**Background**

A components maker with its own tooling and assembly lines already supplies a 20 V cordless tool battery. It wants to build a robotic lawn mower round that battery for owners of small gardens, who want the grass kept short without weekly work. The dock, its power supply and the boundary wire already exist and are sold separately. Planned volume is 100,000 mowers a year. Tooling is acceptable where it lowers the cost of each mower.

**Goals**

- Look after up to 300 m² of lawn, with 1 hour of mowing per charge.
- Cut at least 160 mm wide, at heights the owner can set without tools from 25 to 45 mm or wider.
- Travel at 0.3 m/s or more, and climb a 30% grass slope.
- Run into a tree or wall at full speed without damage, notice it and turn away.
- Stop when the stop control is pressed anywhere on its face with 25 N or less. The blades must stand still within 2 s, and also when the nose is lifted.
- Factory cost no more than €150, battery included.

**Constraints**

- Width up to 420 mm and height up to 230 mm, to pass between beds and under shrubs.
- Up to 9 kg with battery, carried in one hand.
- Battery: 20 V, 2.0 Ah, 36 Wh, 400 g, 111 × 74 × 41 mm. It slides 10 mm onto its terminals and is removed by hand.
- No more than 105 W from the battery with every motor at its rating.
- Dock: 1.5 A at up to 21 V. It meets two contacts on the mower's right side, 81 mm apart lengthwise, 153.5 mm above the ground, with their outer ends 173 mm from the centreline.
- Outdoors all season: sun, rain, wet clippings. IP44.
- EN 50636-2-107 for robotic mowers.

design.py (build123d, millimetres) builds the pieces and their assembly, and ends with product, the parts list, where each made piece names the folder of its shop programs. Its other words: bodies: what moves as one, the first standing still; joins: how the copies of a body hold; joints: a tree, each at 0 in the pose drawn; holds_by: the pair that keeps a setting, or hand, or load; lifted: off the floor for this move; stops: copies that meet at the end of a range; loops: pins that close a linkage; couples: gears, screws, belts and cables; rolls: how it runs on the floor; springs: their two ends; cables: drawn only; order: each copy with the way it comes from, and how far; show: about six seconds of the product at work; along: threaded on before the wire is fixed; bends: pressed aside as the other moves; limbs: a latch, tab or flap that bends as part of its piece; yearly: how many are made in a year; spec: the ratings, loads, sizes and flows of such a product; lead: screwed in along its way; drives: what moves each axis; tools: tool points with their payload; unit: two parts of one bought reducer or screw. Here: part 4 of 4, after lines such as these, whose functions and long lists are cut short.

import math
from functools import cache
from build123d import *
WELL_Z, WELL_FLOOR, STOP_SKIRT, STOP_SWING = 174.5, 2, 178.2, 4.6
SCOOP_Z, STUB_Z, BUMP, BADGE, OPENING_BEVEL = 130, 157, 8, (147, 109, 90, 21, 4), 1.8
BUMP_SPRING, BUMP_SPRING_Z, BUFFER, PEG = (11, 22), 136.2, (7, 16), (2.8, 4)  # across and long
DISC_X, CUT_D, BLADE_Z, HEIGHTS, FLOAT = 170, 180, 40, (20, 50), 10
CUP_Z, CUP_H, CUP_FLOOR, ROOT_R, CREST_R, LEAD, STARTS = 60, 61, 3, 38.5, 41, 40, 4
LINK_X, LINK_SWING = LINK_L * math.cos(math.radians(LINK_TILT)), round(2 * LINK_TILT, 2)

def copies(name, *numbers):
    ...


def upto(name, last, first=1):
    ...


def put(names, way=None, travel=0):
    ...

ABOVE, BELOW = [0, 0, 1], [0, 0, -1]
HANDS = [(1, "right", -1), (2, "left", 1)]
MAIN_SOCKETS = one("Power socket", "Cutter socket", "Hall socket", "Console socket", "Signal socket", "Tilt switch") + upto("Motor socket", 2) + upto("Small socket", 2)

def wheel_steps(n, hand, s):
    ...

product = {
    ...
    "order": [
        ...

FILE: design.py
        {"group": "cutting unit", "steps": [put("Height drum-1"), put("@motor cup", ABOVE, 95) | {"lead": LEAD, "at": [DISC_X, 0, 0]}, put("Detent spring-1", ABOVE, 40),
                                            put(upto("Detent washer", 2), ABOVE, 40), put(upto("Detent screw", 2), ABOVE, 45), put(upto("Deck link", 2), [1, 0, 0], 60),
                                            *(put(upto("Deck pin", 2 * n, 2 * n - 1), [0, s, 0], 25) for n, _, s in HANDS),
                                            put("@hood", ABOVE, 70), *(put(upto("Pivot pin", 2 * n, 2 * n - 1), [0, s, 0], 40) for n, _, s in HANDS)]},
        put("Hood O-ring-1", ABOVE, 60), put("@cutting unit", ABOVE, 110), put(upto("Hood screw", 4), ABOVE, 70),
        {"group": "roller", "steps": [put("Roller half-1"), put("Roller half-2", [0, -1, 0], 20), put("Caster bush-3", [0, 1, 0], 20), put("Caster bush-4", [0, -1, 0], 20)]},
        {"group": "caster", "steps": [put("Caster stem-1"), put("Retainer-2", [0, -1, 0], 80), put("@roller", [0, -1, 0], 80), put("Retainer-3", [0, -1, 0], 20), put("Stem collar-1", ABOVE, 60),
                                      put("Set screw-2", [1, 0, 0], 15), put("Lift magnet-1", ABOVE, 50), put("Thrust washer-1", ABOVE, 50)]},
        put("@caster", BELOW, 60), put("Retainer-1", ABOVE, 15), put("Stem cap-1", ABOVE, 30),
        {"group": "main board", "steps": [put("Main board-1"), put(MAIN_SOCKETS, ABOVE, 15)]},
        {"group": "nose board", "steps": [put("Nose board-1"), put("Signal socket-2", ABOVE, 15)]},
        put("@main board", ABOVE, 60), put("@nose board", ABOVE, 50), put(upto("Board screw", 10), ABOVE, 40),
        {"group": "button", "steps": [put("Stop button-1"), put("Stop magnet-1", BELOW, 15)]},
        {"group": "display", "steps": [put("Display board-1"), put("Console socket-2", BELOW, 15)]},
        {"group": "console", "steps": [put("Console-1"), put("Key mat-1", BELOW, 20), put("Keypad foil-1", ABOVE, 10), put("@display", BELOW, 20), put(upto("Display screw", 4), BELOW, 15),
                                       put("Stop spring-1", ABOVE, 15), put("@button", ABOVE, 20), put("Stop lever-1", BELOW, 15), put(upto("Stop screw", 2), BELOW, 20)]},
        {"group": "cover", "steps": [put("Top cover-1"), put(upto("Rain electrode", 2), ABOVE, 20), put("Rain plug-1", BELOW, 30), put("Charger socket-1", ABOVE, 20), put(copies("Catch magnet", 1, 2), ABOVE, 10),
                                     put("Port O-ring-1", ABOVE, 30), put("Battery socket-1", ABOVE, 40), put(upto("Socket screw", 2), ABOVE, 30), put("Console gasket-1", ABOVE, 15), put("@console", ABOVE, 25), put(upto("Console screw", 4), BELOW, 40)]},
        put("Main gasket-1", ABOVE, 40), put("@cover", ABOVE, 50), put(upto("Rear cover screw", 6), ABOVE, 20), put(upto("Front cover screw", 8), BELOW, 40),
        {"put": ["Battery-1"], "path": [[-10, 0, 0], [0, 0, 60]]},
        {"group": "lid", "steps": [put("Battery lid-1"), put(copies("Catch magnet", 3, 4), BELOW, 15)]}, put("@lid", ABOVE, 100), *(put(f"Hinge pin-{n}", [0, s, 0], 100) for n, _, s in HANDS),
        put(upto("Buffer", 2)) | {"path": [[PEG[1] + 1, 0, 0], [0, 0, 15]]}, put(upto("Bumper spring", 2)) | {"path": [[0, 0, 15]]}, put(upto("Shell slider", 4), ABOVE, 20),
        {"group": "shell", "steps": [put("Comb-1"), put("Bump magnet-1", [-1, 0, 0], 10), put("Shell-1", ABOVE, 70), put(upto("Comb screw", 2), BELOW, 60)]},
        put("@shell", ABOVE, 140), put(upto("Post washer", 4), BELOW, 90), put(upto("Post screw", 4), BELOW, 90),
        {"group": "charger", "steps": [put("Contact holder-1"), put(upto("Charging contact", 2), [0, -1, 0], 30), put("Charger housing-1", [0, 1, 0], 20), put(upto("Holder screw", 2), [0, 1, 0], 20)]},
        put("Charger plug-1", ABOVE, 20), put("@charger", ABOVE, 50), put(upto("Charger screw", 2), BELOW, 100),
        *wheel_steps(*HANDS[0]), *wheel_steps(*HANDS[1]),
        put("Blade shield-1", BELOW, 30), put(upto("Shield screw", 3), BELOW, 25),
        {"group": "disc", "steps": [put("Blade disc-1"), put(upto("Blade insert", 3), BELOW, 10), put(upto("Blade", 3), BELOW, 10), put(upto("Blade screw", 3), BELOW, 15)]},
        put("@disc", BELOW, 20), put(upto("Disc screw", 3), BELOW, 15),
    ],
    "show": [
        {"move": {"cutting height": -90}, "seconds": 0.8},
        {"move": {"roll": 500, "cutting disc": 2160}, "seconds": 2.2, "steady": True},
        {"move": {"bumper": BUMP, "deck float": LINK_SWING, "cutting disc": 2520}, "seconds": 0.4, "steady": True},
        {"move": {"roll": 200, "caster.turn": 180, "bumper": 0, "deck float": 0, "cutting disc": 3600}, "seconds": 1.2, "steady": True},
        {"move": {"stop button": STOP_SWING}, "seconds": 0.3},
        {"move": {"stop button": 0, "lid": 100}, "seconds": 0.9},
        {"move": {"lid": 0}, "seconds": 0.7},
    ],
    # 105 W with all three motors at their ratings; mowing takes about 35 W from the 36 Wh pack. The pack lies under the lid in a drained bay, outside the seals
    "spec": {"grams": 8000, "size": [None, 360, 205], "volts": 20, "watts": 105, "ip": 44, "run_hours": 1},
}
